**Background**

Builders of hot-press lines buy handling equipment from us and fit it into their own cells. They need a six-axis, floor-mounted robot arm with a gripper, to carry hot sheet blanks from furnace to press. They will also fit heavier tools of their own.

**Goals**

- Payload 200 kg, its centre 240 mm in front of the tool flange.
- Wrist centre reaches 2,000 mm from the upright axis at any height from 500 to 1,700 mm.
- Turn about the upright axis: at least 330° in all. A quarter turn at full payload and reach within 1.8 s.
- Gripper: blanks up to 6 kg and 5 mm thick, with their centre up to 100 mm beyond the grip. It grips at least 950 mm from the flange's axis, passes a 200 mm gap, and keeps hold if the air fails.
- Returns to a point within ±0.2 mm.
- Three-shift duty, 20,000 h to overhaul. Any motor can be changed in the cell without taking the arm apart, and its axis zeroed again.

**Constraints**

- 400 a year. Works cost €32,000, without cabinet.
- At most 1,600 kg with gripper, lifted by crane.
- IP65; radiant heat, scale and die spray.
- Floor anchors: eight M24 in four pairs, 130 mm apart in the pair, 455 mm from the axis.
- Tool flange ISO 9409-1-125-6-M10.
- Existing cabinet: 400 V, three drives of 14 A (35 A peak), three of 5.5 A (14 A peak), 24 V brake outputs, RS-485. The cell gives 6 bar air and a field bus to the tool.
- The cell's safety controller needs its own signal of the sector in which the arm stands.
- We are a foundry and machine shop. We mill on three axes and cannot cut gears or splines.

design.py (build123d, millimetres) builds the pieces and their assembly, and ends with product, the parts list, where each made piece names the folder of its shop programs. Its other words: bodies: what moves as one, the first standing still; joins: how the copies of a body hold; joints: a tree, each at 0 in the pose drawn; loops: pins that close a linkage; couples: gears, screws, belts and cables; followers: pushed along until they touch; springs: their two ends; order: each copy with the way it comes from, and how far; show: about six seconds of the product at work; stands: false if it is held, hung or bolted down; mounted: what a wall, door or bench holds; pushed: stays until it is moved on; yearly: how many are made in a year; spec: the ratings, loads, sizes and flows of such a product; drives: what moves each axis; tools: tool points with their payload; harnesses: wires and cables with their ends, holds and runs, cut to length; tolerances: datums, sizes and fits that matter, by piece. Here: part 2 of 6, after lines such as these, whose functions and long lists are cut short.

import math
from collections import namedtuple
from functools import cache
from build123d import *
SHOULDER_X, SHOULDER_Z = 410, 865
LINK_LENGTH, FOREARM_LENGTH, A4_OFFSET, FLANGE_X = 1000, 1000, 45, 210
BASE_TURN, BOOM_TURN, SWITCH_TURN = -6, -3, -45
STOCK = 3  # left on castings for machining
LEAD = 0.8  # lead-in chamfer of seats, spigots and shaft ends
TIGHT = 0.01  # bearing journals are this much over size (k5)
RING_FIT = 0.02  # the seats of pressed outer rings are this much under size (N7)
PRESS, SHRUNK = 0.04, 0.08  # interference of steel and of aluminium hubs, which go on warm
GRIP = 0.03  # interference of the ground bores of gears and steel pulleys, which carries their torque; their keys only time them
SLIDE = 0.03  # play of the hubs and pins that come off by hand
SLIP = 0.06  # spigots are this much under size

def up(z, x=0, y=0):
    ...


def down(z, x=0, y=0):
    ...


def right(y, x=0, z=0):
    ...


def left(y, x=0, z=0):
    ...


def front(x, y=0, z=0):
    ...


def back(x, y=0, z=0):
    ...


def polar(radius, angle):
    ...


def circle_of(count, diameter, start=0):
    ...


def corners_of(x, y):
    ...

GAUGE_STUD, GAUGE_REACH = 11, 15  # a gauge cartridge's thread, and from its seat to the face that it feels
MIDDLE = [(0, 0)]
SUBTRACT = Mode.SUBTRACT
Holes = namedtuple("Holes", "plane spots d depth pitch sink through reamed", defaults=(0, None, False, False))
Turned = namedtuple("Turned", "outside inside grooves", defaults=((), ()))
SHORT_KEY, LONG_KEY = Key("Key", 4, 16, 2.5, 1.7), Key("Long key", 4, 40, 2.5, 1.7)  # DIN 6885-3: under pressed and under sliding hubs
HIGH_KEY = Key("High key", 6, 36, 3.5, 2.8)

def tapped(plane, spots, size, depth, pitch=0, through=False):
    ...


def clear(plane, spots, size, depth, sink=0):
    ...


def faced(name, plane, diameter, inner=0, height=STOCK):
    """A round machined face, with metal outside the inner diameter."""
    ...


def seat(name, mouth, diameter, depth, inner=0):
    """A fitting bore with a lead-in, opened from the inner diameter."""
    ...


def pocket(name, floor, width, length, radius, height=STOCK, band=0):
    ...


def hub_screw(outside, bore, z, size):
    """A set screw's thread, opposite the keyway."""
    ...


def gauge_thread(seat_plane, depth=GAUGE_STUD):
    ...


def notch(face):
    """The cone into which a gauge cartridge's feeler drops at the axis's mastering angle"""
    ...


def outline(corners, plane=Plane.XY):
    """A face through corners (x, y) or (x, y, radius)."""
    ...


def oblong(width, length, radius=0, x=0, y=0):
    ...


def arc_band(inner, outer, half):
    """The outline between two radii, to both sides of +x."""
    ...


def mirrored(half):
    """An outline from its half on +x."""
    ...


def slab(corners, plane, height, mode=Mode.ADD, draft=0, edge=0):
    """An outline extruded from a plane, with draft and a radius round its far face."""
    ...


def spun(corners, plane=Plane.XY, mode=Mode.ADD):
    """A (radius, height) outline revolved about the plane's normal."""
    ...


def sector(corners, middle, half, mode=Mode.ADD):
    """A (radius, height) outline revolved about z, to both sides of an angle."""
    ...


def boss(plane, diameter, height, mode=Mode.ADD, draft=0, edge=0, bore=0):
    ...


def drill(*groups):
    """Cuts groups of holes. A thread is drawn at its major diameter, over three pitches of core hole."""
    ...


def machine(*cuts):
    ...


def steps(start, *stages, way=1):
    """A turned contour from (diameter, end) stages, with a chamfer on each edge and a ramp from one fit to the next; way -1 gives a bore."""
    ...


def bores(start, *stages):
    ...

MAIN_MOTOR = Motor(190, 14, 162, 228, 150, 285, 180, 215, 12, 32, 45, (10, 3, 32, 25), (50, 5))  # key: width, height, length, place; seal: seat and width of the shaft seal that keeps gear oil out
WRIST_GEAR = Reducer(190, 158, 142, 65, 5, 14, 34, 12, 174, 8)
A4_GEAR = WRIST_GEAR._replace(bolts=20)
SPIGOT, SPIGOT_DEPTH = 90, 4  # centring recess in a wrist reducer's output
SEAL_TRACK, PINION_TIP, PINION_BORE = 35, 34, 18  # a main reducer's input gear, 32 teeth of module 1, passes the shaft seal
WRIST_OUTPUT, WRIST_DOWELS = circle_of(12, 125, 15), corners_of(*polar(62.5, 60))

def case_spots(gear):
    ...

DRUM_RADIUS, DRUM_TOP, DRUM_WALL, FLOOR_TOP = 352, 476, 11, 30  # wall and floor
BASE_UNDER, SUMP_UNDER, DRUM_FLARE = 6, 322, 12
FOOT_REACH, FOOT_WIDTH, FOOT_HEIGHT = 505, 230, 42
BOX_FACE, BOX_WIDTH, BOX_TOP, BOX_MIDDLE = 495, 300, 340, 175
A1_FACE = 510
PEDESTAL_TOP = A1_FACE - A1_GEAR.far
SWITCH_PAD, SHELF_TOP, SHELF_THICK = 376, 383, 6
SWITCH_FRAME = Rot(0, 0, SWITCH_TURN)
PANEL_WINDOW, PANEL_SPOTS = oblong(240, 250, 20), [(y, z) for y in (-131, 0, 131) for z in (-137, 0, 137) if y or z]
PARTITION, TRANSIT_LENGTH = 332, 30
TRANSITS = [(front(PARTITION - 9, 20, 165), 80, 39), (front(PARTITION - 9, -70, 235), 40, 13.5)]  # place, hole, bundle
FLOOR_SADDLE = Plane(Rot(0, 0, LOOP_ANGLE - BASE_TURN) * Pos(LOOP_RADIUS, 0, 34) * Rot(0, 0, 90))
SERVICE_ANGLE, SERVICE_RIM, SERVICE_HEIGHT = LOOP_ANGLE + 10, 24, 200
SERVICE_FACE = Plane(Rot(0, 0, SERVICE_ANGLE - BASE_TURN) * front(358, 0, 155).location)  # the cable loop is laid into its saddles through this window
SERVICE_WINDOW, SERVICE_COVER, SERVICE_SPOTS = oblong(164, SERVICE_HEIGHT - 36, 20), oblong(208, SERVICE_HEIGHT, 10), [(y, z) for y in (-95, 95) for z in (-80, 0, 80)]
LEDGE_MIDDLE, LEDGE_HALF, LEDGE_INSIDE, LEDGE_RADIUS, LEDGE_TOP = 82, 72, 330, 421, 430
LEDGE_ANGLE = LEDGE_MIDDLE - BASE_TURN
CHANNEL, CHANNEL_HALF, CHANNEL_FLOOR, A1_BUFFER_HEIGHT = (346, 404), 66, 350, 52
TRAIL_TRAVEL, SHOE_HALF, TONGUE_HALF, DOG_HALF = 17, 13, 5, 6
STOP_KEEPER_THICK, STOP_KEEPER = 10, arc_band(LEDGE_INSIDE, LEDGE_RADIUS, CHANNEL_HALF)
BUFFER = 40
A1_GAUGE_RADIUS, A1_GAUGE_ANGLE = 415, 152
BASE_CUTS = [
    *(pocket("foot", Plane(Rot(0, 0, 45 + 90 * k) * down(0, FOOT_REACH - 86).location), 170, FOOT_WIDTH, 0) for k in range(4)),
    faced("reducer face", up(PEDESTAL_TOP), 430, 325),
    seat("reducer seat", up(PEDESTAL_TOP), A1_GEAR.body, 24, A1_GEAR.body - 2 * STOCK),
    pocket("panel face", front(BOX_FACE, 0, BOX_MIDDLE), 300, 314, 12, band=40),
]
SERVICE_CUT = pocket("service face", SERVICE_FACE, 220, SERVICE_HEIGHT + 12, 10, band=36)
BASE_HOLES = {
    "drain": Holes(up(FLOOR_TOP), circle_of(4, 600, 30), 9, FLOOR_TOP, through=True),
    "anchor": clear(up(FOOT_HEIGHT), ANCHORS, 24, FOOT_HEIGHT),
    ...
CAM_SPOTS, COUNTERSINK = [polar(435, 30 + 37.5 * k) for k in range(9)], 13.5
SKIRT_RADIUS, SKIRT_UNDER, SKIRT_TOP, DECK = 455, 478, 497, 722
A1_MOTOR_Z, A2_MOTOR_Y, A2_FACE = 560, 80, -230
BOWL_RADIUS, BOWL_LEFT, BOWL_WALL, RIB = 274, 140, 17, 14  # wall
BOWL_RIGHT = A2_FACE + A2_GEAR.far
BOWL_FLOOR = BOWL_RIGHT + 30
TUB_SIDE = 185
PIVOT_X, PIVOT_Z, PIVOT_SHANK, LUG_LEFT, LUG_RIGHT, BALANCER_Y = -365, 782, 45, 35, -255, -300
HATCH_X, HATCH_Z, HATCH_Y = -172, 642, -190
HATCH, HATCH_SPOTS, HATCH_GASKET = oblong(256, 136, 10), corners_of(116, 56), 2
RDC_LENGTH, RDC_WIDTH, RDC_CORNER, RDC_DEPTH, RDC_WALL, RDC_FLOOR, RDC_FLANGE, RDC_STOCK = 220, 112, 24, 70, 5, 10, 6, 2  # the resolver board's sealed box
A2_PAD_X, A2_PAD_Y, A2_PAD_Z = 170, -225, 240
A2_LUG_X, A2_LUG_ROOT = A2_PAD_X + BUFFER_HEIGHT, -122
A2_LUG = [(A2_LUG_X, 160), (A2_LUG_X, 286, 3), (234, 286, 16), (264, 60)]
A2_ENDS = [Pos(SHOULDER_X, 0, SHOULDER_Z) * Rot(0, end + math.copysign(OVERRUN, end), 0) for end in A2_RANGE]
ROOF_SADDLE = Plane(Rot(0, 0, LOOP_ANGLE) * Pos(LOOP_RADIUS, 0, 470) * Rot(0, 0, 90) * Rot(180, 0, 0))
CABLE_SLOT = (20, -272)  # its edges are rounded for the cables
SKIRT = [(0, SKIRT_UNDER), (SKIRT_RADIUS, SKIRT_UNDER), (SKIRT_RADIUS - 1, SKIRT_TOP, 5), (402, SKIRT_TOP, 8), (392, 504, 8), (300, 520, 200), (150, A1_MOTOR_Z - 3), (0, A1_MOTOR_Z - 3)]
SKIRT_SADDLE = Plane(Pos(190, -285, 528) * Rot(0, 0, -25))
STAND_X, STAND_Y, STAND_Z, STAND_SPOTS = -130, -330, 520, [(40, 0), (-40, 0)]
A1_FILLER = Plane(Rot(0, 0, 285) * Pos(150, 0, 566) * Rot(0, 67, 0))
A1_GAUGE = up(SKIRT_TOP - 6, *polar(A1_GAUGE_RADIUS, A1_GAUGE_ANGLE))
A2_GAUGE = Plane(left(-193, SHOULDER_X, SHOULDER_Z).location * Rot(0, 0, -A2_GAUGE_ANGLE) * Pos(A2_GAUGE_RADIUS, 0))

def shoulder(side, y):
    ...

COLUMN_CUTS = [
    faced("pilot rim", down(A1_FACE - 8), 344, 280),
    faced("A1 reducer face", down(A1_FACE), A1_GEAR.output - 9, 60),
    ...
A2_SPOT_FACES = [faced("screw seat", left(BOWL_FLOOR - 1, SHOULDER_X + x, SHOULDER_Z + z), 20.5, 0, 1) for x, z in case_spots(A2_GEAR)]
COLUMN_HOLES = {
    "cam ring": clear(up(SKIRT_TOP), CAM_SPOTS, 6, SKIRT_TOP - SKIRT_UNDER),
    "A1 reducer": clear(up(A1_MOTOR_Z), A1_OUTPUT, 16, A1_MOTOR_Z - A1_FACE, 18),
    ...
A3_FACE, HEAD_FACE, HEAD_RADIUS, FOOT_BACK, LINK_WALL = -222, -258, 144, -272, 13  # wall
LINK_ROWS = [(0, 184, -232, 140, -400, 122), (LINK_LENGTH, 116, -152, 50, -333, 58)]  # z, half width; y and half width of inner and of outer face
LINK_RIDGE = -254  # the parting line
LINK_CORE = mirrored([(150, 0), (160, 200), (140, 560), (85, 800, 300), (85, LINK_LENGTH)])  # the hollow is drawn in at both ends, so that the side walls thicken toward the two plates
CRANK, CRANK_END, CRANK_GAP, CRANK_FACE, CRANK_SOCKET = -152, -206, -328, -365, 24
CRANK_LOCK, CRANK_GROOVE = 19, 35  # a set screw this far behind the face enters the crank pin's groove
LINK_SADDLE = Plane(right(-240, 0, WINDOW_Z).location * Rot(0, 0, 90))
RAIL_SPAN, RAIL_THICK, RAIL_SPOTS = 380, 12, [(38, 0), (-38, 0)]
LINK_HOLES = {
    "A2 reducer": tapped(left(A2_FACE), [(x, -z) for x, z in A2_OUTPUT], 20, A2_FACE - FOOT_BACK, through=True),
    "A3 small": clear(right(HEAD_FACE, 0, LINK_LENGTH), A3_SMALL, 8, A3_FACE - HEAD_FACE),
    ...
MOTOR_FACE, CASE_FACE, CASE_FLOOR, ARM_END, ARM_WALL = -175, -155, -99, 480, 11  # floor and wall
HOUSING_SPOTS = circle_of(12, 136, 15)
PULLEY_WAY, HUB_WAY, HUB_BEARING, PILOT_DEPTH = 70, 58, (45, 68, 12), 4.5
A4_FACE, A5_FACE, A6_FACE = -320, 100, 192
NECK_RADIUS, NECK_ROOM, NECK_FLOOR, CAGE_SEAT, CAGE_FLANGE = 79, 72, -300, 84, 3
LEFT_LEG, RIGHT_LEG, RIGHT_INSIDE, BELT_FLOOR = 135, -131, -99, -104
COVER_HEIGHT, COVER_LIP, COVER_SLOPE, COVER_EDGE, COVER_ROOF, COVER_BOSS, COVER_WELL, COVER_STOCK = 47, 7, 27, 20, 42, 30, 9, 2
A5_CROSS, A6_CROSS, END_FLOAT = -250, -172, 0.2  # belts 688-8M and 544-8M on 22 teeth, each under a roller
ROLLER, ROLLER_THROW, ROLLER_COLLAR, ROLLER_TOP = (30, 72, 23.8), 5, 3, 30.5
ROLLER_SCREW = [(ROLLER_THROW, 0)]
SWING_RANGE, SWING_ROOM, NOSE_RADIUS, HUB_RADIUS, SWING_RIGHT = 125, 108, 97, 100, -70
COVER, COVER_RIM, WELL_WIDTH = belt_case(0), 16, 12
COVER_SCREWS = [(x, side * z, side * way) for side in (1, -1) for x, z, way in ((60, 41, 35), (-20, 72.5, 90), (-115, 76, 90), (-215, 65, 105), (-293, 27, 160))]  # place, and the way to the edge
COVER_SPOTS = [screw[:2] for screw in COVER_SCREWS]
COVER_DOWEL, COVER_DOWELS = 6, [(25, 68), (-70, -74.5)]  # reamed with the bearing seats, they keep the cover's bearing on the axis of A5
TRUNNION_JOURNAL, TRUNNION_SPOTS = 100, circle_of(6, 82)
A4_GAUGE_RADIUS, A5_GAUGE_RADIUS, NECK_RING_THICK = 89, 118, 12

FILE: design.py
COVER_WELLS = [pocket("screw well", Plane(Pos(x, z, COVER_WELL) * Rot(0, 0, way) * Pos(WELL_WIDTH / 2, 0)), 2 * WELL_WIDTH, WELL_WIDTH, WELL_WIDTH / 2, 27) for x, z, way in COVER_SCREWS]
COVER_HOLES = clear(up(COVER_WELL), COVER_SPOTS, 6, COVER_WELL)
COVER_DOWEL_HOLES = Holes(down(0), [(x, -z) for x, z in COVER_DOWELS], COVER_DOWEL, 12, reamed=True)
ROLLER_PIN = Turned(steps(0, (34, ROLLER_COLLAR), (ROLLER[0] + RING_FIT, ROLLER_TOP)))
ROLLER_PIN_CUTS = [pocket("spanner flat", up(ROLLER_TOP - 3.5, 0, side * 19.5), 36, 15, 6, 3.5) for side in (1, -1)]
ROLLER_PIN_HOLES = [clear(up(ROLLER_TOP), ROLLER_SCREW, 8, ROLLER_TOP)]
CAGE_END, CAGE_FLAT = A6_CROSS - 46 - A4_FACE, 21.3
PINION_CAGE = Turned(steps(0.5 - SPIGOT_DEPTH, (SPIGOT - SLIP, CAGE_FLANGE), (CAGE_SEAT + SHRUNK, NECK_FLOOR - A4_FACE), (CAGE_SEAT - 3, CAGE_END)),
                     bores(0.5 - SPIGOT_DEPTH, (72 - RING_FIT, 23), (68, CAGE_END - 12), (30, CAGE_END - 9), (37 - RING_FIT, CAGE_END)))
PINION_CAGE_CUTS = [pocket("cross gear's room", back(-CAGE_FLAT, 0, 76), 96, 92, 10, 20)]
HOUSING_LENGTH, HOUSING_FLOOR, HOUSING_END = FOREARM_LENGTH + A4_FACE - WRIST_GEAR.far - ARM_END, 20, 101
WRIST_HOUSING = Turned(
    [*steps(-6, (100 - SLIP, 0), (222, 9))[:5], (111, 22), (HOUSING_END, 120), (HOUSING_END, HOUSING_LENGTH - LEAD), (HOUSING_END - LEAD, HOUSING_LENGTH)],
    bores(-6, (70, HOUSING_FLOOR), (WRIST_GEAR.body, HOUSING_LENGTH)))
WRIST_HOUSING_HOLES = [clear(down(0), HOUSING_SPOTS, 10, HOUSING_FLOOR), tapped(up(HOUSING_LENGTH), case_spots(A4_GEAR), 8, 20)]
NECK_SKIRT, NECK_RING_FLOOR = A4_GEAR.near - A4_GEAR.far + 0.5, 3.5  # the neck ring's skirt covers the flange of the A4 reducer
NECK_RING = Turned([(HOUSING_END - LEAD, NECK_SKIRT), (HOUSING_END, NECK_SKIRT + LEAD), (HOUSING_END, -6), (104, 3), (104, NECK_RING_THICK - 3), (101, NECK_RING_THICK)],
                   bores(NECK_SKIRT, (A4_GEAR.flange + 0.4, 0), (A4_GEAR.body + 0.2, 9.5), (144, NECK_RING_THICK)))
NECK_RING_HOLES = [clear(up(NECK_RING_THICK), case_spots(A4_GEAR), 8, NECK_RING_THICK, NECK_RING_THICK - NECK_RING_FLOOR), notch(up(NECK_RING_THICK, 0, A4_GAUGE_RADIUS))]
NOSE_RING = Turned(steps(0, (2 * NOSE_RADIUS, 30)), bores(0, (WRIST_GEAR.body + 0.2, 10), (165, 30)))
NOSE_RING_HOLES = [clear(up(30), case_spots(WRIST_GEAR), 8, 30, 20), gauge_thread(front(NOSE_RADIUS, 0, 19), 15)._replace(sink=(19, 2))]
FLANGE_THICK, TOOL_SPOTS, TOOL_PIN = FLANGE_X - A6_FACE, circle_of(6, 125, 30), [(62.5, 0)]  # ISO 9409-1-125-6-M10
TOOL_FLANGE = Turned(steps(0.5 - SPIGOT_DEPTH, (SPIGOT - SLIP, 0), (160 - SLIP, FLANGE_THICK)))
TOOL_FLANGE_CUTS = [seat("centring recess", up(FLANGE_THICK), 80, 8)]
TOOL_FLANGE_HOLES = [clear(up(FLANGE_THICK), WRIST_OUTPUT, 8, FLANGE_THICK, 9), tapped(up(FLANGE_THICK), TOOL_SPOTS, 10, FLANGE_THICK, through=True),
                     Holes(up(FLANGE_THICK), TOOL_PIN, 10, FLANGE_THICK, through=True, reamed=True)]
A6_NOTCH = notch(right(-80, 0, 5))
CENTRING_PLUG = Turned(steps(0.5 - SPIGOT_DEPTH, (SPIGOT - SLIP, 1), (SPIGOT + SHRUNK, LEFT_LEG - A5_FACE), (102, LEFT_LEG - A5_FACE + 4)))
CENTRING_PLUG_HOLES = [tapped(up(LEFT_LEG - A5_FACE + 4), MIDDLE, 12, 20)]  # for the puller
TRUNNION = Turned(steps(48, (68 - SLIP, 70), (TRUNNION_JOURNAL + TIGHT, 100), (106, 104)), bores(48, (47 - RING_FIT, 57), (40, 95), (47 - RING_FIT, 104)))
TRUNNION_HOLES = [clear(up(104), TRUNNION_SPOTS, 6, 34, 10)]

# Shafts. Those in the wrist are measured from the apex of their mitre gear, the long ones from A3.
MITRE_MODULE, MITRE_TEETH, MITRE_FACE, MITRE_BACK = 2.5, 25, 11, 42
INNER_BELT, OUTER_BELT, TEETH_WIDTH, BELT_WIDTH, BELT_PITCH, BELT_BACK = 108, 135, 22, 20, 8, 2.6  # a belt may pull 1150 N; that of A5 pulls 390 N, and 976 N at peak
GROOVE_DEPTH, GROOVE_ROOT, GROOVE_FLANK, GROOVE_TIP = 3.6, 2.7, 9, 0.9  # for HTD 8M belts: depth, root radius, flank angle, tip radius
A5_BELT_X, A4_BELT_X = -152, -127
A5_SHOULDER, A6_SHOULDER = 88, 92  # under the cross shafts' outer bearings; that of A5 has two rows, as its pulley stands far out
Shaft = namedtuple("Shaft", "turned diameter keys")
SOCKET_HUB, SOCKET_BORE = 50, MAIN_MOTOR.shaft + SLIDE
STUB_SOCKET, SOCKET_SCREW = [*bores(6, (SOCKET_BORE, 56))[:2], (SOCKET_BORE / 2, 56), (0, 56)], hub_screw(SOCKET_HUB, MAIN_MOTOR.shaft, 22, 8)
SHAFTS = {
    "Input shaft": Shaft(Turned(steps(6, (SOCKET_HUB, 64), (SEAL_TRACK, 150), (PINION_BORE + GRIP, 188)), [*STUB_SOCKET, (0, 188)]), PINION_BORE, {172: SHORT_KEY}),
    "Elbow input shaft": Shaft(Turned(steps(6, (SOCKET_HUB, 64), (SEAL_TRACK, 202), (PINION_BORE + GRIP, 232)), [*STUB_SOCKET, (0, 232)]), PINION_BORE, {217: SHORT_KEY}),
    "A5 cross shaft": Shaft(Turned(steps(23, (20 + TIGHT, 58), (25, A5_SHOULDER), (20 + TIGHT, 159))), 20, {33: SHORT_KEY, 146: SHORT_KEY}),
    "A6 cross shaft": Shaft(Turned(steps(23, (20 + TIGHT, 58), (25, A6_SHOULDER), (20 + TIGHT, 132))), 20, {33: SHORT_KEY, 119: SHORT_KEY}),
    "Idler sleeve": Shaft(Turned(steps(17, (30 + TIGHT, MITRE_BACK), (35, 48 - END_FLOAT), (30 + TIGHT, 130)), bores(17, (26, 21), (22, 130))), 30, {32.5: SHORT_KEY, 118: SHORT_KEY}),
    "A6 input shaft": Shaft(Turned(steps(23, (20 + TIGHT, 58), (25, 127), (20 + TIGHT, 171))), 20, {33: SHORT_KEY, 150: HIGH_KEY}),
    "A5 pinion quill": Shaft(Turned(steps(23, (30 + TIGHT, MITRE_BACK), (42, 47), (35 + TIGHT, 74), (35 - SLIDE, 86), (30, 147)), bores(23, (22, 131), (26 - RING_FIT, 147))), 30, {32.5: SHORT_KEY, 108: LONG_KEY}),
    "A6 pinion shaft": Shaft(Turned(steps(23, (20 + TIGHT, MITRE_BACK), (25, 46), (20 + TIGHT, 56), (20 - TIGHT, 249))), 20, {32.5: SHORT_KEY, 238: SHORT_KEY}),
}
Tube = namedtuple("Tube", "diameter bore start end keys")  # of ground shafting, solid or hollow
TUBE_LEAD, INPUT_DEPTH = 0.5, 45
A5_BEARING = OUTER_BELT + TEETH_WIDTH + 4
TUBES = {
    "A4 tube": Tube(50, 41.2, -70, 665, {-59: SHORT_KEY, 638: LONG_KEY}),
    "A5 tube": Tube(30, 22.2, -95, 529, {-84: SHORT_KEY, 517: SHORT_KEY}),
    "A5 input shaft": Tube(20, 0, WRIST_GEAR.length - A5_FACE - INPUT_DEPTH, A5_BEARING + 12, {-58: HIGH_KEY, 145: SHORT_KEY}),
    "A6 shaft": Tube(20, 0, -124, 578, {-112: SHORT_KEY, 555: LONG_KEY}),
}
TUBE_SEATS = {"A4 tube": (42, -70, -63)}  # diameter, from, to; the pulley that is shrunk on over this seat closes it to a press fit
# The wrist's three inputs slide onto the arm's shafts on long keys, in place of splines
COUPLING, COUPLING_STARTS = Turned(steps(0, (28, 69)), bores(0, (20 + SLIDE, 46), (20 - GRIP, 69))), (-170, 532.5)
TUBE_COUPLING, TUBE_COUPLING_START = Turned(steps(0, (39, 157)), bores(0, (30 - PRESS, 24), (30 + SLIDE, 157))), TUBES["A5 tube"].end - 24
SHIM_RING = Turned(steps(0, (27, 4)), bores(0, (20.1, 4)))  # ground at assembly to a mitre pair's mounting distance
MITRE_HUB = 44
Pulley = namedtuple("Pulley", "teeth bore turned")


def pulley_rim(teeth):
    return round(teeth * BELT_PITCH / math.pi - 1.37, 2)  # HTD 8M


def pulley_teeth(teeth):
    """The toothed outline: round roots, flared flanks and rounded tips, with a groove on +x."""
    rim, flank, half = pulley_rim(teeth) / 2, math.radians(GROOVE_FLANK), math.pi / teeth
    apex = rim - GROOVE_DEPTH + GROOVE_ROOT - GROOVE_ROOT / math.sin(flank)
    x, y = polar((rim - apex * math.cos(half)) / math.cos(flank - half), GROOVE_FLANK)
    groove = [(apex + x, -y, GROOVE_TIP), (apex, 0, GROOVE_ROOT), (apex + x, y, GROOVE_TIP)]
    return [(u * c - v * s, u * s + v * c, r) for c, s in circle_of(teeth, 2) for u, v, r in groove]


def pulley(teeth, inside, hub, start=0, rear=()):
    rim = pulley_rim(teeth)
    return Pulley(teeth, round(inside[-1][0]), Turned(steps(start, *rear, (rim + 0.4, TEETH_WIDTH), (round(rim) + 5, TEETH_WIDTH + 2), *hub), bores(start, *inside)))


PULLEYS = {  # the two pulleys of a belt have their flanges on opposite sides
    "Motor pulley": pulley(22, [(20 - GRIP, 40)], [(36, 40)]),
    "Wrist pulley": pulley(22, [(20 - GRIP, 24)], []),
    "A4 pulley": pulley(32, [(50 - SHRUNK, 81)], [(60, 81)]),
    "A5 pulley": pulley(32, [(34, 56), (30 - SHRUNK, 81.5)], [(44, 79), (35, 81.5)], start=-15.5, rear=[(HUB_BEARING[0] + RING_FIT, -3.5), (51, 0)]),
    "Idler pulley": pulley(22, [(30 + TIGHT - SHRUNK, 26)], [(35, 26)]),
}

# ---------------------------------------------------------------- counterbalance: rear pivot at the origin, the rod toward +x
BALANCER_RUN, BALANCER_RISE = SHOULDER_X + CRANK - PIVOT_X, SHOULDER_Z - PIVOT_Z
BALANCER_SPAN, BALANCER_TILT = math.hypot(BALANCER_RUN, BALANCER_RISE), math.degrees(math.atan2(BALANCER_RISE, BALANCER_RUN))
CYLINDER_BORE, ROD, ROD_LENGTH, ROD_SPIGOT, EYE_SHANK = 63, 32, 393, 8, 75
FOOT_END, HEAD_START, HEAD_END, HEAD_TOP, BLOCK, VESSEL_Z, BARREL, BARREL_SPIGOT = 120, 372, 440, 170, 90, 126, 75, 74
VESSEL_RADIUS, VESSEL_WALL, VESSEL_NECK, VESSEL_SEAM, VESSEL_LENGTH = 78, 6, 3, 176, 280
EYE_BORE, EYE_OUTSIDE, EYE_WIDTH = 40, 80, 23  # cylindrical roller bearing NUP 2208
EYE_WAY, EYE_TRACK, PIVOT_TRACK, EYE_SEAL, EYE_SEAL_PLACE = 70, 50, 55, 8, 15.5  # shaft seals keep the grease in both eyes
ROD_START = BALANCER_SPAN - EYE_SHANK - ROD_LENGTH
FOOT_OUTLINE = [(-58, 58, 57), (-58, -58, 57), (25, -58, 40), (50, -45, 20), (FOOT_END, -45), (FOOT_END, 45), (50, 45, 20), (25, 58, 40)]
FOOT_THICK = 84
CAP_SPOTS = circle_of(4, 96, 45)
CYLINDER_FOOT_CUTS = [seat("bearing seat", right(-FOOT_THICK / 2), EYE_OUTSIDE, (FOOT_THICK + EYE_WIDTH) / 2), seat("seal seat", left(FOOT_THICK / 2), EYE_WAY, (FOOT_THICK - EYE_WIDTH) / 2 + 1),
                      seat("barrel seat", front(FOOT_END), BARREL_SPIGOT, 6)]
CYLINDER_FOOT_HOLES = {
    "cap": tapped(right(-FOOT_THICK / 2), CAP_SPOTS, 6, 14),
    "strap": tapped(up(45, 62), [(0, 20), (0, -20)], 6, 15),
    "breather": tapped(right(-FOOT_THICK / 2, 75), MIDDLE, 18, 14.5, 1.5),
    "air way": Holes(front(FOOT_END - 6), [(-25, 0)], 5, 38, through=True),
}
BARREL_LENGTH, WELD_RELIEF = HEAD_START - FOOT_END + 12, 14  # the bore is opened where the welds draw it in
CYLINDER_BARREL = Turned(steps(0, (BARREL_SPIGOT - SLIDE, 7), (BARREL, BARREL_LENGTH - 7), (BARREL_SPIGOT - SLIDE, BARREL_LENGTH)),
                         bores(0, (CYLINDER_BORE + 3, WELD_RELIEF), (CYLINDER_BORE, BARREL_LENGTH - WELD_RELIEF), (CYLINDER_BORE + 3, BARREL_LENGTH)))
GLAND_SPOTS = circle_of(6, 76, 30)
PORT_X, PORT_HEIGHTS = 402, [60, 104, 142]
MANIFOLD_CUTS = [seat("barrel seat", back(HEAD_START), BARREL_SPIGOT, 6), faced("oil room", back(HEAD_START + 36), CYLINDER_BORE + 2, 0, 30)]
GLAND_SEAT = seat("gland seat", front(HEAD_END), CYLINDER_BORE, 33)  # bored in line with the barrel after welding
BONDED_SEAL = 1.5  # under each fitting on the manifold
MANIFOLD_HOLES = {
    "gland": tapped(front(HEAD_END), GLAND_SPOTS, 6, 16),
    "vessel": tapped(back(HEAD_START, 0, VESSEL_Z), MIDDLE, 22, 17, 1.5),
    "vessel way": Holes(back(HEAD_START, 0, VESSEL_Z), MIDDLE, 10, 32),
    "riser": Holes(up(HEAD_TOP, PORT_X), MIDDLE, 16.5, 156, through=True),
    "plug": tapped(up(HEAD_TOP, PORT_X), MIDDLE, 18, 15, 1.5),
    "ports": tapped(right(-BLOCK / 2, PORT_X), [(0, z) for z in PORT_HEIGHTS], 12, 14, 1.5),
    "port ways": Holes(right(-BLOCK / 2, PORT_X), [(0, z) for z in PORT_HEIGHTS], 6, 42, through=True),
    "gauge": tapped(right(-BLOCK / 2, PORT_X - 4), MIDDLE, 12, 14, 1.5, True),
    "strap": tapped(front(HEAD_END, 0, HEAD_TOP - 25), [(20, 0), (-20, 0)], 6, 15),
}
# Piston and rod run on guide strips, clear of the metal; the grooves for the seals are to ISO 7425-1 and ISO 5597
GUIDE_GAP, STRIP_THICK, STRIP_WIDTH, PISTON_STRIPS, GLAND_STRIPS = 0.6, 1.55, 9.5, (-39, -14.5), (-23, 3)
PISTON_SEAL, ROD_SEAL, WIPER, GLAND_RING = (52, -24, -19.8), (40, -9, -2.7), (40, 19, 23), (56.4, -14, -7.4)  # root, from, to
PISTON = Turned(steps(-45, (CYLINDER_BORE - GUIDE_GAP, 0)), grooves=[(CYLINDER_BORE, *PISTON_SEAL), *((CYLINDER_BORE, CYLINDER_BORE - 2 * STRIP_THICK, z, z + STRIP_WIDTH + 0.2) for z in PISTON_STRIPS)])
PISTON_CUTS = [seat("rod seat", up(0), ROD - SLIDE, ROD_SPIGOT)]
PISTON_HOLES = [tapped(up(0), MIDDLE, 20, ROD_SPIGOT + 21)]  # blind, so that no oil passes the seal
GLAND = Turned(steps(-26, (CYLINDER_BORE - SLIP, 0), (88, 12), (56, 26)), bores(-26, (ROD + GUIDE_GAP, 26)),
               [(CYLINDER_BORE, *GLAND_RING), (ROD, *ROD_SEAL), (ROD, *WIPER), *((ROD, ROD + 2 * STRIP_THICK, z, z + STRIP_WIDTH + 0.2) for z in GLAND_STRIPS)])
BELLOWS_CRESTS, BELLOWS_ROOT, BELLOWS_PITCH, BELLOWS_LENGTH = [52] * 5 + [40, 32, 28, 27, 27, 27], 18.5, 6.5, 92  # 470 mm of wall, for 281 mm at full stroke
BELLOWS_VENTS = Holes(right(-BELLOWS_CRESTS[0]), [(0, 12 + BELLOWS_PITCH * (k + 0.5)) for k in range(0, 5, 2)], 2.5, 15, through=True)  # in its underside
GLAND_HOLES = [clear(up(12), GLAND_SPOTS, 6, 12)]
ROD_HOLES = [tapped(down(0), MIDDLE, 20, 36), tapped(up(ROD_LENGTH), MIDDLE, 20, 36)]
EYE_OUTLINE = [(52, 52, 51), (-30, 52, 45), (-56, 22, 14), (-EYE_SHANK, 22), (-EYE_SHANK, -22), (-56, -22, 14), (-30, -52, 45), (52, -52, 51)]
EYE_THICK = 48
ROD_EYE_CUTS = [seat("bearing seat", right(-EYE_THICK / 2), EYE_OUTSIDE - PRESS, (EYE_THICK + EYE_WIDTH) / 2), seat("seal seat", left(EYE_THICK / 2), EYE_WAY, (EYE_THICK - EYE_WIDTH) / 2 + 1)]
ROD_EYE_HOLES = [tapped(back(-EYE_SHANK), MIDDLE, 20, 20.5)]
PIN_COLLAR = LUG_RIGHT - BALANCER_Y - EYE_WIDTH / 2
PIVOT_PIN = Turned(steps(-58, (PIVOT_SHANK - SLIDE, 0), (PIVOT_TRACK, PIN_COLLAR), (EYE_BORE - SLIDE, PIN_COLLAR + EYE_WIDTH - 0.5)))
PIVOT_PIN_HOLES = [tapped(down(-58), MIDDLE, 16, 30), tapped(up(PIN_COLLAR + EYE_WIDTH - 0.5), MIDDLE, 16, 30)]
PIN_WASHER = Turned(steps(0, (50, 2), (60, 8)), bores(0, (17.5, 8)))
BEARING_CAP = Turned(steps((EYE_WIDTH - FOOT_THICK) / 2, (EYE_OUTSIDE - SLIP, 0), (110, 8)))
BEARING_CAP_CUTS = [faced("washer room", down(-2), 70, 0, (FOOT_THICK - EYE_WIDTH) / 2 - 2), faced("centre", up(6), 44, 0, 2)]
BEARING_CAP_HOLES = [clear(up(8), CAP_SPOTS, 6, 8, 4), tapped(up(6), MIDDLE, 10, 8, 1, True)]
CRANK_PIN = Turned(steps(CRANK_FACE - FOOT_BACK - CRANK_SOCKET + 1, (EYE_BORE - SLIDE, 0), (58, 6)), grooves=[(EYE_BORE, CRANK_GROOVE, -CRANK_LOCK - 5.2, -CRANK_LOCK + 5.2)])
GREASE_WAY = CRANK_FACE - BALANCER_Y + EYE_WIDTH / 2 + 2.5  # from the nipple through pin and outer spacer to the rollers; the nipple's thread also takes the puller
CRANK_PIN_HOLES = [tapped(up(6), MIDDLE, 10, 12, 1), Holes(up(6), MIDDLE, 8, 9 - GREASE_WAY), Holes(front(EYE_BORE / 2, 0, GREASE_WAY), MIDDLE, 3, 17, through=True)]
EYE_SPACER = Turned(steps(0, (EYE_TRACK, 15.5)), bores(0, (EYE_BORE + 3, 5), (EYE_BORE + SLIDE, 15.5)))
EYE_SPACER_HOLES = [Holes(front(EYE_TRACK / 2, 0, 3), MIDDLE, 2, 5, through=True)]
STRAP_THICK, STRAP_WIDTH, STRAP_RADIUS = 3, 70, 4
STRAP_PATH = [(52, 45), (82, 45), (82, 166), (126, 210), (372, 210), (HEAD_END, 176), (HEAD_END, 132)]  # its inner face
CARTRIDGE = Turned(steps(-GAUGE_STUD, (10, 0), (18, 12), (14, 22)), grooves=[(10, 7.6, -3, 0)])  # takes the mastering gauge, which presses the feeler onto the next link
FEELER_BORE = Holes(up(22), MIDDLE, 4, 22 + GAUGE_STUD, through=True, reamed=True)

# ---------------------------------------------------------------- dress pack and gripper
HOSE, HOSE_BORE, CLAMP_FOOT, CLAMP_EARS = 67, 50, 60, [(0, 55.5), (0, -55.5)]
EAR_THICK, WELL_FLOOR, WASHER = 4, 4.4, 1.6
TRUMPET = [(HOSE / 2 + r, x, *radius) for r, x, *radius in ((0, 30, 40), (18, 68), (19.5, 68), (24, 67), (24, 65), (19.8, 63.8), (3.5, 29, 36), (3.5, 20.7), (11, 19.6), (11, 18.4), (3.5, 17.3))]
STAND_THICK, STAND_WIDTH, STAND_FOOT, STAND_HEIGHT = 8, 110, 45, 205
HOLDER_REACH, GUIDE_TURN = 300, 15
# The hose's end slides in the last clamp, and a spring between that clamp and a collar draws it back, which eases the pull on the lead to the wrist.
TAKE_UP, GUIDE_MOUTH, SEAT_THICK = 180, 68, 6
BOW_START, BOW_RADIUS, BOW_ANGLE, CUFF = 70, 250, 30, 200  # in front of the clamp the hose bows toward the wrist
BOW_AXIS = Axis((0, -BOW_RADIUS, BOW_START), (1, 0, 0))
BOW_END = Pos(BOW_AXIS.position) * Rot(BOW_ANGLE, 0, 0) * Pos(0, BOW_RADIUS, 0)
WEAR_RING, WEAR_RING_WIDTH = 92, 40
WEAR_RINGS = [Pos(x, y, z) * Rot(0, lean, 0) for x, y, z, lean in ((590, -453, 710, 25), (529, -457, 1043, -33))]  # on the loop at the shoulder
SPRING_WIRE, SPRING_OUTSIDE, SPRING_COILS, SPRING_FREE, SPRING_FITTED = 4.5, 76.5, 16, 345, 300  # 31 N, rising to 157; the air hose takes the pull
COLLAR = -GUIDE_MOUTH - SEAT_THICK - SPRING_FITTED
# A flat rotary union between flange and adapter plate takes air and field bus across A6
UNION_THICK, UNION_ROTOR, UNION_GAP, UNION_SINK, UNION_TURN, UNION_CIRCLE = 16, 150, 2, 6, 30, 180
UNION_THREADS = tapped(NOSE_RING_HOLES[0].plane, circle_of(3, UNION_CIRCLE, 60 + UNION_TURN), 5, 12)
UNION_FACE, UNION_ARM, CLIP_FOOT, CLIP_EYE = 122, 15, 7, (-22, 14)
UNION_INLETS = [front(UNION_FACE + 8, y, UNION_ARM + CLIP_EYE[1]) for y in (10, -10)]
CLIP_HOLE = tapped(up(UNION_ARM, 215, CLIP_EYE[0]), MIDDLE, 6, 10, through=True)
ADAPTER_THICK, UNION_POST, POST_SPOT, VALVE_PORTS = 20, 28, (-29, 52), (12, 30)
ADAPTER_UNDER = -UNION_THICK - ADAPTER_THICK
UNION_OUTLETS = [front(POST_SPOT[0] + UNION_POST / 2 - 3, POST_SPOT[1], ADAPTER_UNDER - z) for z in VALVE_PORTS]
BOOM, BOOM_START, BOOM_END, BOOM_CLAMPS, BOOM_TIP = 50, -215, 925, (-168, 185), 885
Clamp = namedtuple("Clamp", "bore width height length spots screw")
BOOM_CLAMP = Clamp(BOOM, 90, 40, 90, corners_of(34, 32), 8)
CLAMP_GAP, BOOM_WALL, CROSS_WALL = 1, 4, 3
BOOM_DROP = BOOM_CLAMP.height - ADAPTER_UNDER
ADAPTER = [(232, 92, 6), (-48, 114, 100), (-112, 50, 20), (-215, 50, 6), (-215, -50, 6), (-112, -50, 20), (0, -160, 108), (112, -50, 20), (232, -50, 6)]
VALVE_SPOT, VALVE_SPOTS = (175, 68), [(30, 13), (-30, -13)]
ADAPTER_HOLES = {
    "valve": tapped(down(0, *VALVE_SPOT), VALVE_SPOTS, 5, 12),
    "flange": clear(down(0), TOOL_SPOTS, 10, ADAPTER_THICK, 11),
    "pin": Holes(up(ADAPTER_THICK), TOOL_PIN, 10, ADAPTER_THICK, through=True, reamed=True),
    "clamp": clear(up(ADAPTER_THICK), [(place + x, y) for place in BOOM_CLAMPS for x, y in BOOM_CLAMP.spots], 8, ADAPTER_THICK),
    "post": Holes(up(ADAPTER_THICK), [POST_SPOT], UNION_POST + 2, ADAPTER_THICK, through=True),
}
# The cross tube lies close over the boom's end. Its clamps have that tube along x and the slit toward the wrist
CROSS, CROSS_RISE, CROSS_EAR, CROSS_DROP = 40, 47, 12, 75
TIP_WIDTH, TIP_FOOT, CROSS_WIDTH, CROSS_PLACES = 80, -81, 24, (56, 84, 112)
CROSS_LENGTH = CROSS_PLACES[-1] + (TIP_WIDTH + CROSS_WIDTH) / 2
CLAMP_HEAD = [(40, CROSS_EAR, 2), (24, CROSS_EAR, 4), (17, 27, 20), (-27, 27, 26)]
TIP_CLAMP = [*CLAMP_HEAD, (-27, -6, 4), (-40, -14, 4), (-40, TIP_FOOT, 3), (-13, TIP_FOOT, 3), (-13, -32, 10), (13, -32, 10), (13, TIP_FOOT, 3), (40, TIP_FOOT, 3)]
CROSS_CLAMP = [*CLAMP_HEAD, (-27, -CROSS_DROP, 2), (27, -CROSS_DROP, 2), (27, -36, 6), (40, -24, 6)]
TIP_EAR_SPOTS, CROSS_EAR_SPOTS, TIP_LEG_SPOTS, CROSS_FOOT_SPOTS = [(22, 32), (-22, 32)], [(0, 32)], [(-32.5, 26.5), (-32.5, -26.5)], [(0, 17), (0, -17)]


def pinch_holes(plane, spots, to_slit, size=6):
    """For screws that draw a slit shut."""
    return [tapped(plane, spots, size, to_slit + 18), clear(plane, spots, size, to_slit - CLAMP_GAP)]


TIP_CLAMP_HOLES = pinch_holes(up(CROSS_EAR), TIP_EAR_SPOTS, CROSS_EAR) + pinch_holes(down(TIP_FOOT), TIP_LEG_SPOTS, -CROSS_RISE - TIP_FOOT, 8)
TIP_BORES = [seat("boom seat", side(y, 0, -CROSS_RISE), BOOM, BOOM_END - BOOM_TIP + 1) for side, y in ((left, BOOM_END - BOOM_TIP), (right, BOOM_TIP - BOOM_END))]
CROSS_SEAT = seat("tube seat", front(CROSS_WIDTH / 2), CROSS, CROSS_WIDTH + 1)
CROSS_CLAMP_HOLES = pinch_holes(up(CROSS_EAR), CROSS_EAR_SPOTS, CROSS_EAR) + [tapped(down(-CROSS_DROP), CROSS_FOOT_SPOTS, 6, 15)]
CROSS_PLATE_THICK, TONG_X, TONG_PLACES, TONG_SPOTS = 12, 117, (0, 90), corners_of(12, 20)
CROSS_PLATE = [(-27, 124, 4), (-27, 44, 4), (60, 44, 20), (92, -28, 6), (136, -28, 4), (136, 124, 4)]
CROSS_PLATE_HOLES = [clear(up(CROSS_PLATE_THICK), [(y, place) for place in CROSS_PLACES for _, y in CROSS_FOOT_SPOTS], 6, CROSS_PLATE_THICK),
                     clear(up(CROSS_PLATE_THICK), [(TONG_X + x, place + y) for place in TONG_PLACES for x, y in TONG_SPOTS], 6, CROSS_PLATE_THICK)]
# A tong's jaw is a bell crank. On its 36 mm arm a spring of 835 N, 1000 N when open, gives 30 to 36 Nm; 6 bar on the 50 mm piston, less its 12 mm rod, pulls 1110 N or 40 Nm against it
TONG_PIVOT, TONG_LEVER, TONG_BORE, TONG_LENGTH, TONG_BARREL, TONG_OPENING = (4, 16), 36, 50, 38, 52, 8
TONG_AXIS, TONG_WIDTH = TONG_PIVOT[1] + TONG_LEVER, TONG_BORE + 6
FINGER_THICK, FINGER_ROOT, FINGER_END, FINGER_SPOTS = 10, 144, 320, [(154, 0), (174, 0)]
PAD_HEIGHT, PAD_SPOTS = 10, [(x, 0) for x in (200, 255, 310)]  # the hot blank is held between pins, which draw little heat from it
TONG_JAW = 2 * PAD_HEIGHT + FINGER_THICK - CROSS_PLATE_THICK
LOWER_FINGER = [(x, side * y, r) for side in (1, -1) for x, y, r in [(FINGER_END, 9, 5), (170, 12, 20), (138, 28, 10), (TONG_X - TONG_LENGTH / 2, 28, 4)][::side]]
LOWER_FINGER_HOLES = [clear(up(FINGER_THICK, TONG_X), TONG_SPOTS, 6, FINGER_THICK), tapped(up(FINGER_THICK), PAD_SPOTS, 6, FINGER_THICK, through=True)]
UPPER_FINGER = [(FINGER_END, 9, 5), (FINGER_ROOT, 12, 3), (FINGER_ROOT, -12, 3), (FINGER_END, -9, 5)]
UPPER_FINGER_HOLES = [tapped(up(FINGER_THICK), FINGER_SPOTS + PAD_SPOTS, 6, FINGER_THICK, through=True)]
HOSE_RAIL = oblong(RAIL_SPAN + 80, 40, 8, RAIL_SPAN / 2 - 15)
HOSE_RAIL_HOLES = [tapped(up(RAIL_THICK), [(0, 0), (RAIL_SPAN, 0)], 8, RAIL_THICK, through=True)]
HOSE_HOLDER = oblong(50, HOLDER_REACH + 80, 8, 0, HOLDER_REACH / 2 - 8)
HOSE_HOLDER_HOLES = [tapped(up(RAIL_THICK), [(0, HOLDER_REACH)], 8, RAIL_THICK, through=True)]
HOSE_STAND_HOLES = [tapped(right(-STAND_FOOT, -25, STAND_HEIGHT), MIDDLE, 8, STAND_THICK, through=True),
                    tapped(right(-STAND_FOOT), [(0, 55), (0, 90)], 16, STAND_THICK, 1.5, True)]  # the dress pack is plugged in here

# ================================================================ castings
@cache
def base_casting():
    """Drum, floor, four feet and connector box, round a pedestal that is the oil sump of A1."""
    foot = DRUM_RADIUS + DRUM_FLARE
    with BuildPart() as casting:
        spun([(0, BASE_UNDER), (foot, BASE_UNDER), (DRUM_RADIUS, DRUM_TOP, 3), (0, DRUM_TOP)])
        slab(mirrored([(BOX_WIDTH / 2 + 6, BASE_UNDER), (BOX_WIDTH / 2 - 4, BOX_TOP, 16)]), front(300), BOX_FACE - 300)
        slab(mirrored([(75, BASE_UNDER), (65, SHELF_TOP - 20, 10)]), Plane(SWITCH_FRAME * front(SWITCH_PAD - 50).location), 50)
        slab(oblong(290, 304, 14, 0, BOX_MIDDLE), front(BOX_FACE), STOCK)
        for k in range(4):
            frame = Rot(0, 0, 45 + 90 * k)
            slab(oblong(175, FOOT_WIDTH, 30, FOOT_REACH - 87.5), Plane(frame * Pos(0, 0, BASE_UNDER)), FOOT_HEIGHT - BASE_UNDER, draft=3, edge=5)
            slab(oblong(160, FOOT_WIDTH - 14, 25, FOOT_REACH - 86), Plane(frame * down(BASE_UNDER).location), BASE_UNDER + STOCK, draft=3)
        spun([(218, FLOOR_TOP, 12), (foot - DRUM_WALL - 1, FLOOR_TOP, 12), (DRUM_RADIUS - DRUM_WALL, DRUM_TOP), (0, DRUM_TOP), (0, 340), (176, 340, 12),
              (176, PEDESTAL_TOP - 26), (167, PEDESTAL_TOP - 20), (167, PEDESTAL_TOP + STOCK), (203, PEDESTAL_TOP + STOCK)], mode=SUBTRACT)
        spun([(0, 0), (200, 0), (188, SUMP_UNDER, 20), (0, SUMP_UNDER)], mode=SUBTRACT)
        slab(mirrored([(112, BASE_UNDER - SERVICE_FACE.origin.Z), (108, SERVICE_HEIGHT / 2 + 7, 12)]), SERVICE_FACE.offset(-SERVICE_RIM), SERVICE_RIM)
        slab(oblong(228, SERVICE_HEIGHT + 20, 14), SERVICE_FACE, 10, SUBTRACT)
        slab(oblong(212, SERVICE_HEIGHT + 4, 12), SERVICE_FACE, STOCK)
        slab(oblong(266, 286, 16, 0, BOX_MIDDLE), front(PARTITION + DRUM_WALL), BOX_FACE - 25 - PARTITION - DRUM_WALL, SUBTRACT)
        slab(mirrored([(140, BASE_UNDER), (140, BOX_TOP - 10)]), front(PARTITION), DRUM_WALL)
        slab(mirrored([(140, BOX_MIDDLE + 143), (140, BOX_TOP - 10)]), front(PARTITION), 25)
        for plane, hole, _ in TRANSITS:
            boss(plane, hole + 22, TRANSIT_LENGTH)
            boss(plane, hole, TRANSIT_LENGTH, SUBTRACT)
        slab(PANEL_WINDOW, front(BOX_FACE - 25, 0, BOX_MIDDLE), 25 + STOCK, SUBTRACT)
        slab(SERVICE_WINDOW, SERVICE_FACE.offset(-60), 60 + STOCK, SUBTRACT)
        sector([(LEDGE_INSIDE, LEDGE_TOP), (LEDGE_RADIUS, LEDGE_TOP), (LEDGE_RADIUS, DRUM_TOP), (LEDGE_INSIDE, DRUM_TOP)], LEDGE_ANGLE, CHANNEL_HALF + 2.5, SUBTRACT)
        sector([(LEDGE_INSIDE, CHANNEL_FLOOR - 14, 20), (LEDGE_RADIUS, CHANNEL_FLOOR - 14, 20), (LEDGE_RADIUS, LEDGE_TOP), (LEDGE_INSIDE, LEDGE_TOP)], LEDGE_ANGLE, LEDGE_HALF)
        slab(STOP_KEEPER, BASE_HOLES["stop keeper"].plane, STOCK)
        slab(arc_band(*CHANNEL, CHANNEL_HALF), BASE_HOLES["stop keeper"].plane.offset(CHANNEL_FLOOR - LEDGE_TOP), LEDGE_TOP + STOCK - CHANNEL_FLOOR, SUBTRACT)
        sector([(402, LEDGE_TOP), (LEDGE_RADIUS, LEDGE_TOP), (LEDGE_RADIUS, DRUM_TOP), (409, DRUM_TOP)], A1_GAUGE_ANGLE - BASE_TURN, 1.2)
        slab(oblong(40, 104, 10), FLOOR_SADDLE.offset(-14), 14)
    return casting.part


def make_base_frame():
    with BuildPart() as frame:
        add(base_casting())
        machine(*BASE_CUTS, SERVICE_CUT)
        slab(STOP_KEEPER, BASE_HOLES["stop keeper"].plane, STOCK, SUBTRACT)
        drill(*BASE_HOLES.values())
    return frame.part


def bowl_outline(inset, foot):
    """The shoulder housing seen along A2: round above, running down to the skirt."""
    radius, lean = BOWL_RADIUS - inset, 40
    nose = radius / math.cos(math.radians(lean / 2))
    chin = polar(nose, -lean / 2)
    toe = chin[0] - (chin[1] - foot) * math.tan(math.radians(lean))
    return [(radius, radius, radius), (-radius, radius, radius), (-radius, foot), (toe - 45, foot), (toe + 60, foot + 60 / math.tan(math.radians(lean)), 60), (*chin, radius)]


@cache
def shoulder_housing():
    foot = SKIRT_UNDER + 8 - SHOULDER_Z
    with BuildPart() as hollow:
        slab(bowl_outline(BOWL_WALL, foot - 1), shoulder(right, BOWL_LEFT), BOWL_LEFT - BOWL_FLOOR, edge=8)
        spun([(0, BOWL_FLOOR), (205, BOWL_FLOOR), (202, -50, 30), (131, A2_MOTOR_Y - 8), (129, A2_MOTOR_Y + STOCK), (0, A2_MOTOR_Y + STOCK)], shoulder(left, 0), SUBTRACT)
        for angle in range(0, 360, 30):
            rib = Plane(shoulder(left, 0).location * Rot(0, 0, angle) * right(RIB / 2).location)
            slab([(100, BOWL_FLOOR), (480, BOWL_FLOOR), (480, BOWL_LEFT - 6), (250, BOWL_LEFT - 6, 20), (134, A2_MOTOR_Y - 12), (100, A2_MOTOR_Y - 12)], rib, RIB, SUBTRACT)
        for x, y in COLUMN_HOLES["oil"].spots:
            boss(Plane(shoulder(left, -40).location * Pos(x, y)), 38, 86, SUBTRACT, draft=2)
    with BuildPart() as housing:
        slab(bowl_outline(0, foot), shoulder(right, BOWL_LEFT), BOWL_LEFT - BOWL_RIGHT)
        fillet([e for e in housing.edges() if e.bounding_box().size.Y < 1 and e.center().Z > SKIRT_TOP], 6)
        boss(shoulder(right, BOWL_RIGHT), 480, STOCK)
        for side, frame in zip((-1, 1), A2_ENDS):
            slab([(side * c[0], *c[1:]) for c in A2_LUG], Plane(frame * right(A2_LUG_ROOT).location), A2_LUG_ROOT - A2_PAD_Y + BUFFER / 2)
        slab(oblong(26, 44, 6, -24), A2_GAUGE.offset(-GAUGE_STUD), 90)
        slab([(-20, -20), (12, -11, 10), (12, 11, 10), (-20, 20)], A2_GAUGE.offset(-GAUGE_STUD), GAUGE_STUD)
        for angle in (-52, 38):
            slab(oblong(30, 190, 14), Plane(Pos(SHOULDER_X, -15, SHOULDER_Z) * Rot(0, angle, 0) * Pos(0, 0, BOWL_RADIUS - 8)), 24, draft=5, edge=7)
        add(hollow.part, mode=SUBTRACT)
        for _, y in COLUMN_HOLES["bowl eye"].spots:
            boss(up(SHOULDER_Z + BOWL_RADIUS - 50, SHOULDER_X, y), 48, 56, edge=3)
        spun([(0, BOWL_RIGHT - STOCK), (182, BOWL_RIGHT - STOCK), (182, BOWL_RIGHT + 20), (188, BOWL_RIGHT + 26), (187, -56, 15), (130, 44, 10), (78, 44), (78, A2_MOTOR_Y + STOCK), (0, A2_MOTOR_Y + STOCK)],
             shoulder(left, 0), SUBTRACT)
        for recess in ([(-250, -130, 8), (-250, -290, 8), (-185, -205, 8)], [(-150, -225, 8), (-215, -315, 8), (-85, -315, 8), (-75, -258, 8)], [(-50, -262, 8), (-55, -335, 8), (85, -255, 8)]):
            slab(recess, shoulder(right, BOWL_RIGHT + 16), 16, SUBTRACT)
    return housing.part


@cache
def motor_tub():
    """The walled pocket round the A1 motor, with the counterbalance lug and the room for the resolver board."""
    plan = [(145, -TUB_SIDE), (145, BOWL_LEFT - 8), (20, TUB_SIDE, 60), (-125, TUB_SIDE, 70), (-335, LUG_LEFT - 4), (-335, -TUB_SIDE)]
    lip = [(145, 60), (145, BOWL_LEFT - 4), (22, TUB_SIDE + 14, 70), (-130, TUB_SIDE + 14, 84), (-335, LUG_LEFT - 1), (-335, 0)]
    room = [(138, 16 - TUB_SIDE, 20), (138, BOWL_LEFT - 24, 20), (16, TUB_SIDE - 16, 45), (-120, TUB_SIDE - 16, 55), (-328, LUG_LEFT - 18, 10), (-382, LUG_LEFT - 18, 10), (-382, 16 - TUB_SIDE, 10)]
    with BuildPart() as tub:
        slab(plan, up(SKIRT_UNDER + 8), 480)
        slab([(-400, DECK), (10, DECK, 60), (150, DECK + 125), (150, 1000), (-400, 1000)], right(250), 360, SUBTRACT)
        slab([(-400, DECK), (-45, DECK, 90), (112, 880, 10), (112, 1000), (-400, 1000)], right(-110), 100, SUBTRACT)
        slab(lip, up(DECK - 16), 16, edge=5)
        slab([(-398, SKIRT_UNDER + 8), (-322, SKIRT_UNDER + 8), (PIVOT_X + 48, PIVOT_Z + 48, 46), (PIVOT_X - 50, PIVOT_Z + 48, 46)], right(LUG_LEFT), LUG_LEFT + TUB_SIDE + 4, edge=6)
        boss(right(-TUB_SIDE + 10, PIVOT_X, PIVOT_Z), 88, 10 - TUB_SIDE - LUG_RIGHT + STOCK)
        boss(up(PIVOT_Z + 30, PIVOT_X, -10), 48, 28, edge=3)
        slab(HATCH, right(10 - TUB_SIDE, HATCH_X, HATCH_Z), 10 - TUB_SIDE - HATCH_Y)
        slab([(TUB_SIDE - 10, 520), (TUB_SIDE + 42, 520), (TUB_SIDE + 9, DECK - 10), (TUB_SIDE - 10, DECK - 10)], front(-30), RIB)
        slab([(-20, DECK - 12), (0, DECK - 12), (150, 530), (130, 530)], right(TUB_SIDE + 8), 60)
        slab(room, up(SKIRT_UNDER), DECK - 16 - SKIRT_UNDER, SUBTRACT)
        slab([(134, -150, 30), (134, 112, 30), (10, 158, 50), (-135, 158, 110), (-135, -150, 110)], up(DECK - 40), 320, SUBTRACT)
        slab(oblong(RDC_LENGTH + 4, RDC_WIDTH + 4, RDC_CORNER + 2), right(30 - TUB_SIDE, HATCH_X, HATCH_Z), 50, SUBTRACT)
        slab(oblong(150, 76, 36, 50, 594), right(30 - TUB_SIDE), 50, SUBTRACT)
        boss(left(100, 105, 665), 40, 100, SUBTRACT)
        boss(right(LUG_LEFT, PIVOT_X, PIVOT_Z), 38, 300, SUBTRACT)
    return tub.part


@cache
def column_casting():
    under = [(418, SKIRT_UNDER), (408, 484), (300, 504, 200), (180, 532, 8), (168, A1_FACE - 8 - STOCK), (142, A1_FACE - 8 - STOCK), (141, A1_FACE - STOCK), (0, A1_FACE - STOCK)]
    with BuildPart() as casting:
        spun(SKIRT)
        slab(oblong(194, 194, 20), up(A1_MOTOR_Z - 3), 3 + STOCK, draft=5)
        add(shoulder_housing())
        add(motor_tub())
        slab(oblong(40, 104, 10), SKIRT_SADDLE.offset(-30), 30, edge=3)
        slab(oblong(120, 50, 10), up(STAND_Z - 22, STAND_X, STAND_Y), 22, edge=3)
        for holes in (COLUMN_HOLES["hood"], COLUMN_HOLES["earth"]):
            for x, y in holes.spots:
                boss(Plane(holes.plane.location * Pos(x, y, -20)), 22, 20, edge=2)
        slab(oblong(40, 72, 8, 3), Plane(A1_GAUGE.location * Rot(0, 0, A1_GAUGE_ANGLE)), 12, SUBTRACT)
        boss(A1_FILLER.offset(-60), 30, 60, edge=2)
        spun([(0, SKIRT_UNDER), *under], mode=SUBTRACT)
        slab(oblong(40, 104, 10), ROOF_SADDLE.offset(-46), 46, draft=2)
        dog_foot = LEDGE_TOP + STOP_KEEPER_THICK + 4
        sector([(374, dog_foot), (399, dog_foot), (402, SKIRT_TOP - 4), (372, SKIRT_TOP - 4)], LEDGE_MIDDLE + 180, DOG_HALF)
        sector([(372, SKIRT_UNDER), (404, SKIRT_UNDER), (406, SKIRT_TOP - 4), (370, SKIRT_TOP - 4)], LEDGE_MIDDLE + 180, 16)
        spun([(0, 490), (44, 490), (46, A1_MOTOR_Z - 20), (76, A1_MOTOR_Z - 18), (78, A1_MOTOR_Z + STOCK), (0, A1_MOTOR_Z + STOCK)], mode=SUBTRACT)
        slab(oblong(160, 66, 32, *CABLE_SLOT), up(SKIRT_UNDER), 80, SUBTRACT)
        fillet(casting.edges(Select.LAST).filter_by(Axis.Z, reverse=True).filter_by(lambda e: math.dist(tuple(e.center())[:2], CABLE_SLOT) < 90 and e.length < 120), 4)
    return casting.part


def make_rotating_column():
    with BuildPart() as column:
        add(column_casting())
        machine(*COLUMN_CUTS, *A2_SPOT_FACES)
        drill(*COLUMN_HOLES.values())
        with Locations([down(SKIRT_TOP, x, y).location for x, y in CAM_SPOTS]):
            Cone(COUNTERSINK / 2, 0, COUNTERSINK / 2, align=(Align.CENTER, Align.CENTER, Align.MIN), mode=SUBTRACT)
    return column.part


def link_section(row, inset):
    z, half, inner, inner_half, outer, outer_half = row
    corners = [(inner_half - inset / 2, inner - inset, 20), (half - 1.5 - inset, LINK_RIDGE + 10 - inset / 2, 5), (half - inset, LINK_RIDGE), (half - 4 - inset, outer + 46 + inset / 2, 30), (outer_half - inset / 2, outer + inset, 24)]
    return outline(mirrored(corners), up(z))


@cache
def link_room():
    with BuildPart() as room:
        loft([link_section(row, LINK_WALL) for row in LINK_ROWS], ruled=True)
        slab(LINK_CORE, right(0), 500, Mode.INTERSECT)
        boss(left(HEAD_FACE, 0, LINK_LENGTH), 372, 150, SUBTRACT)
        slab(oblong(44, 108, 10), LINK_SADDLE.offset(-50), 50, SUBTRACT, draft=3)
        boss(LINK_HOLES["earth"].plane.offset(-50), 26, 50, SUBTRACT, draft=3)
    return room.part
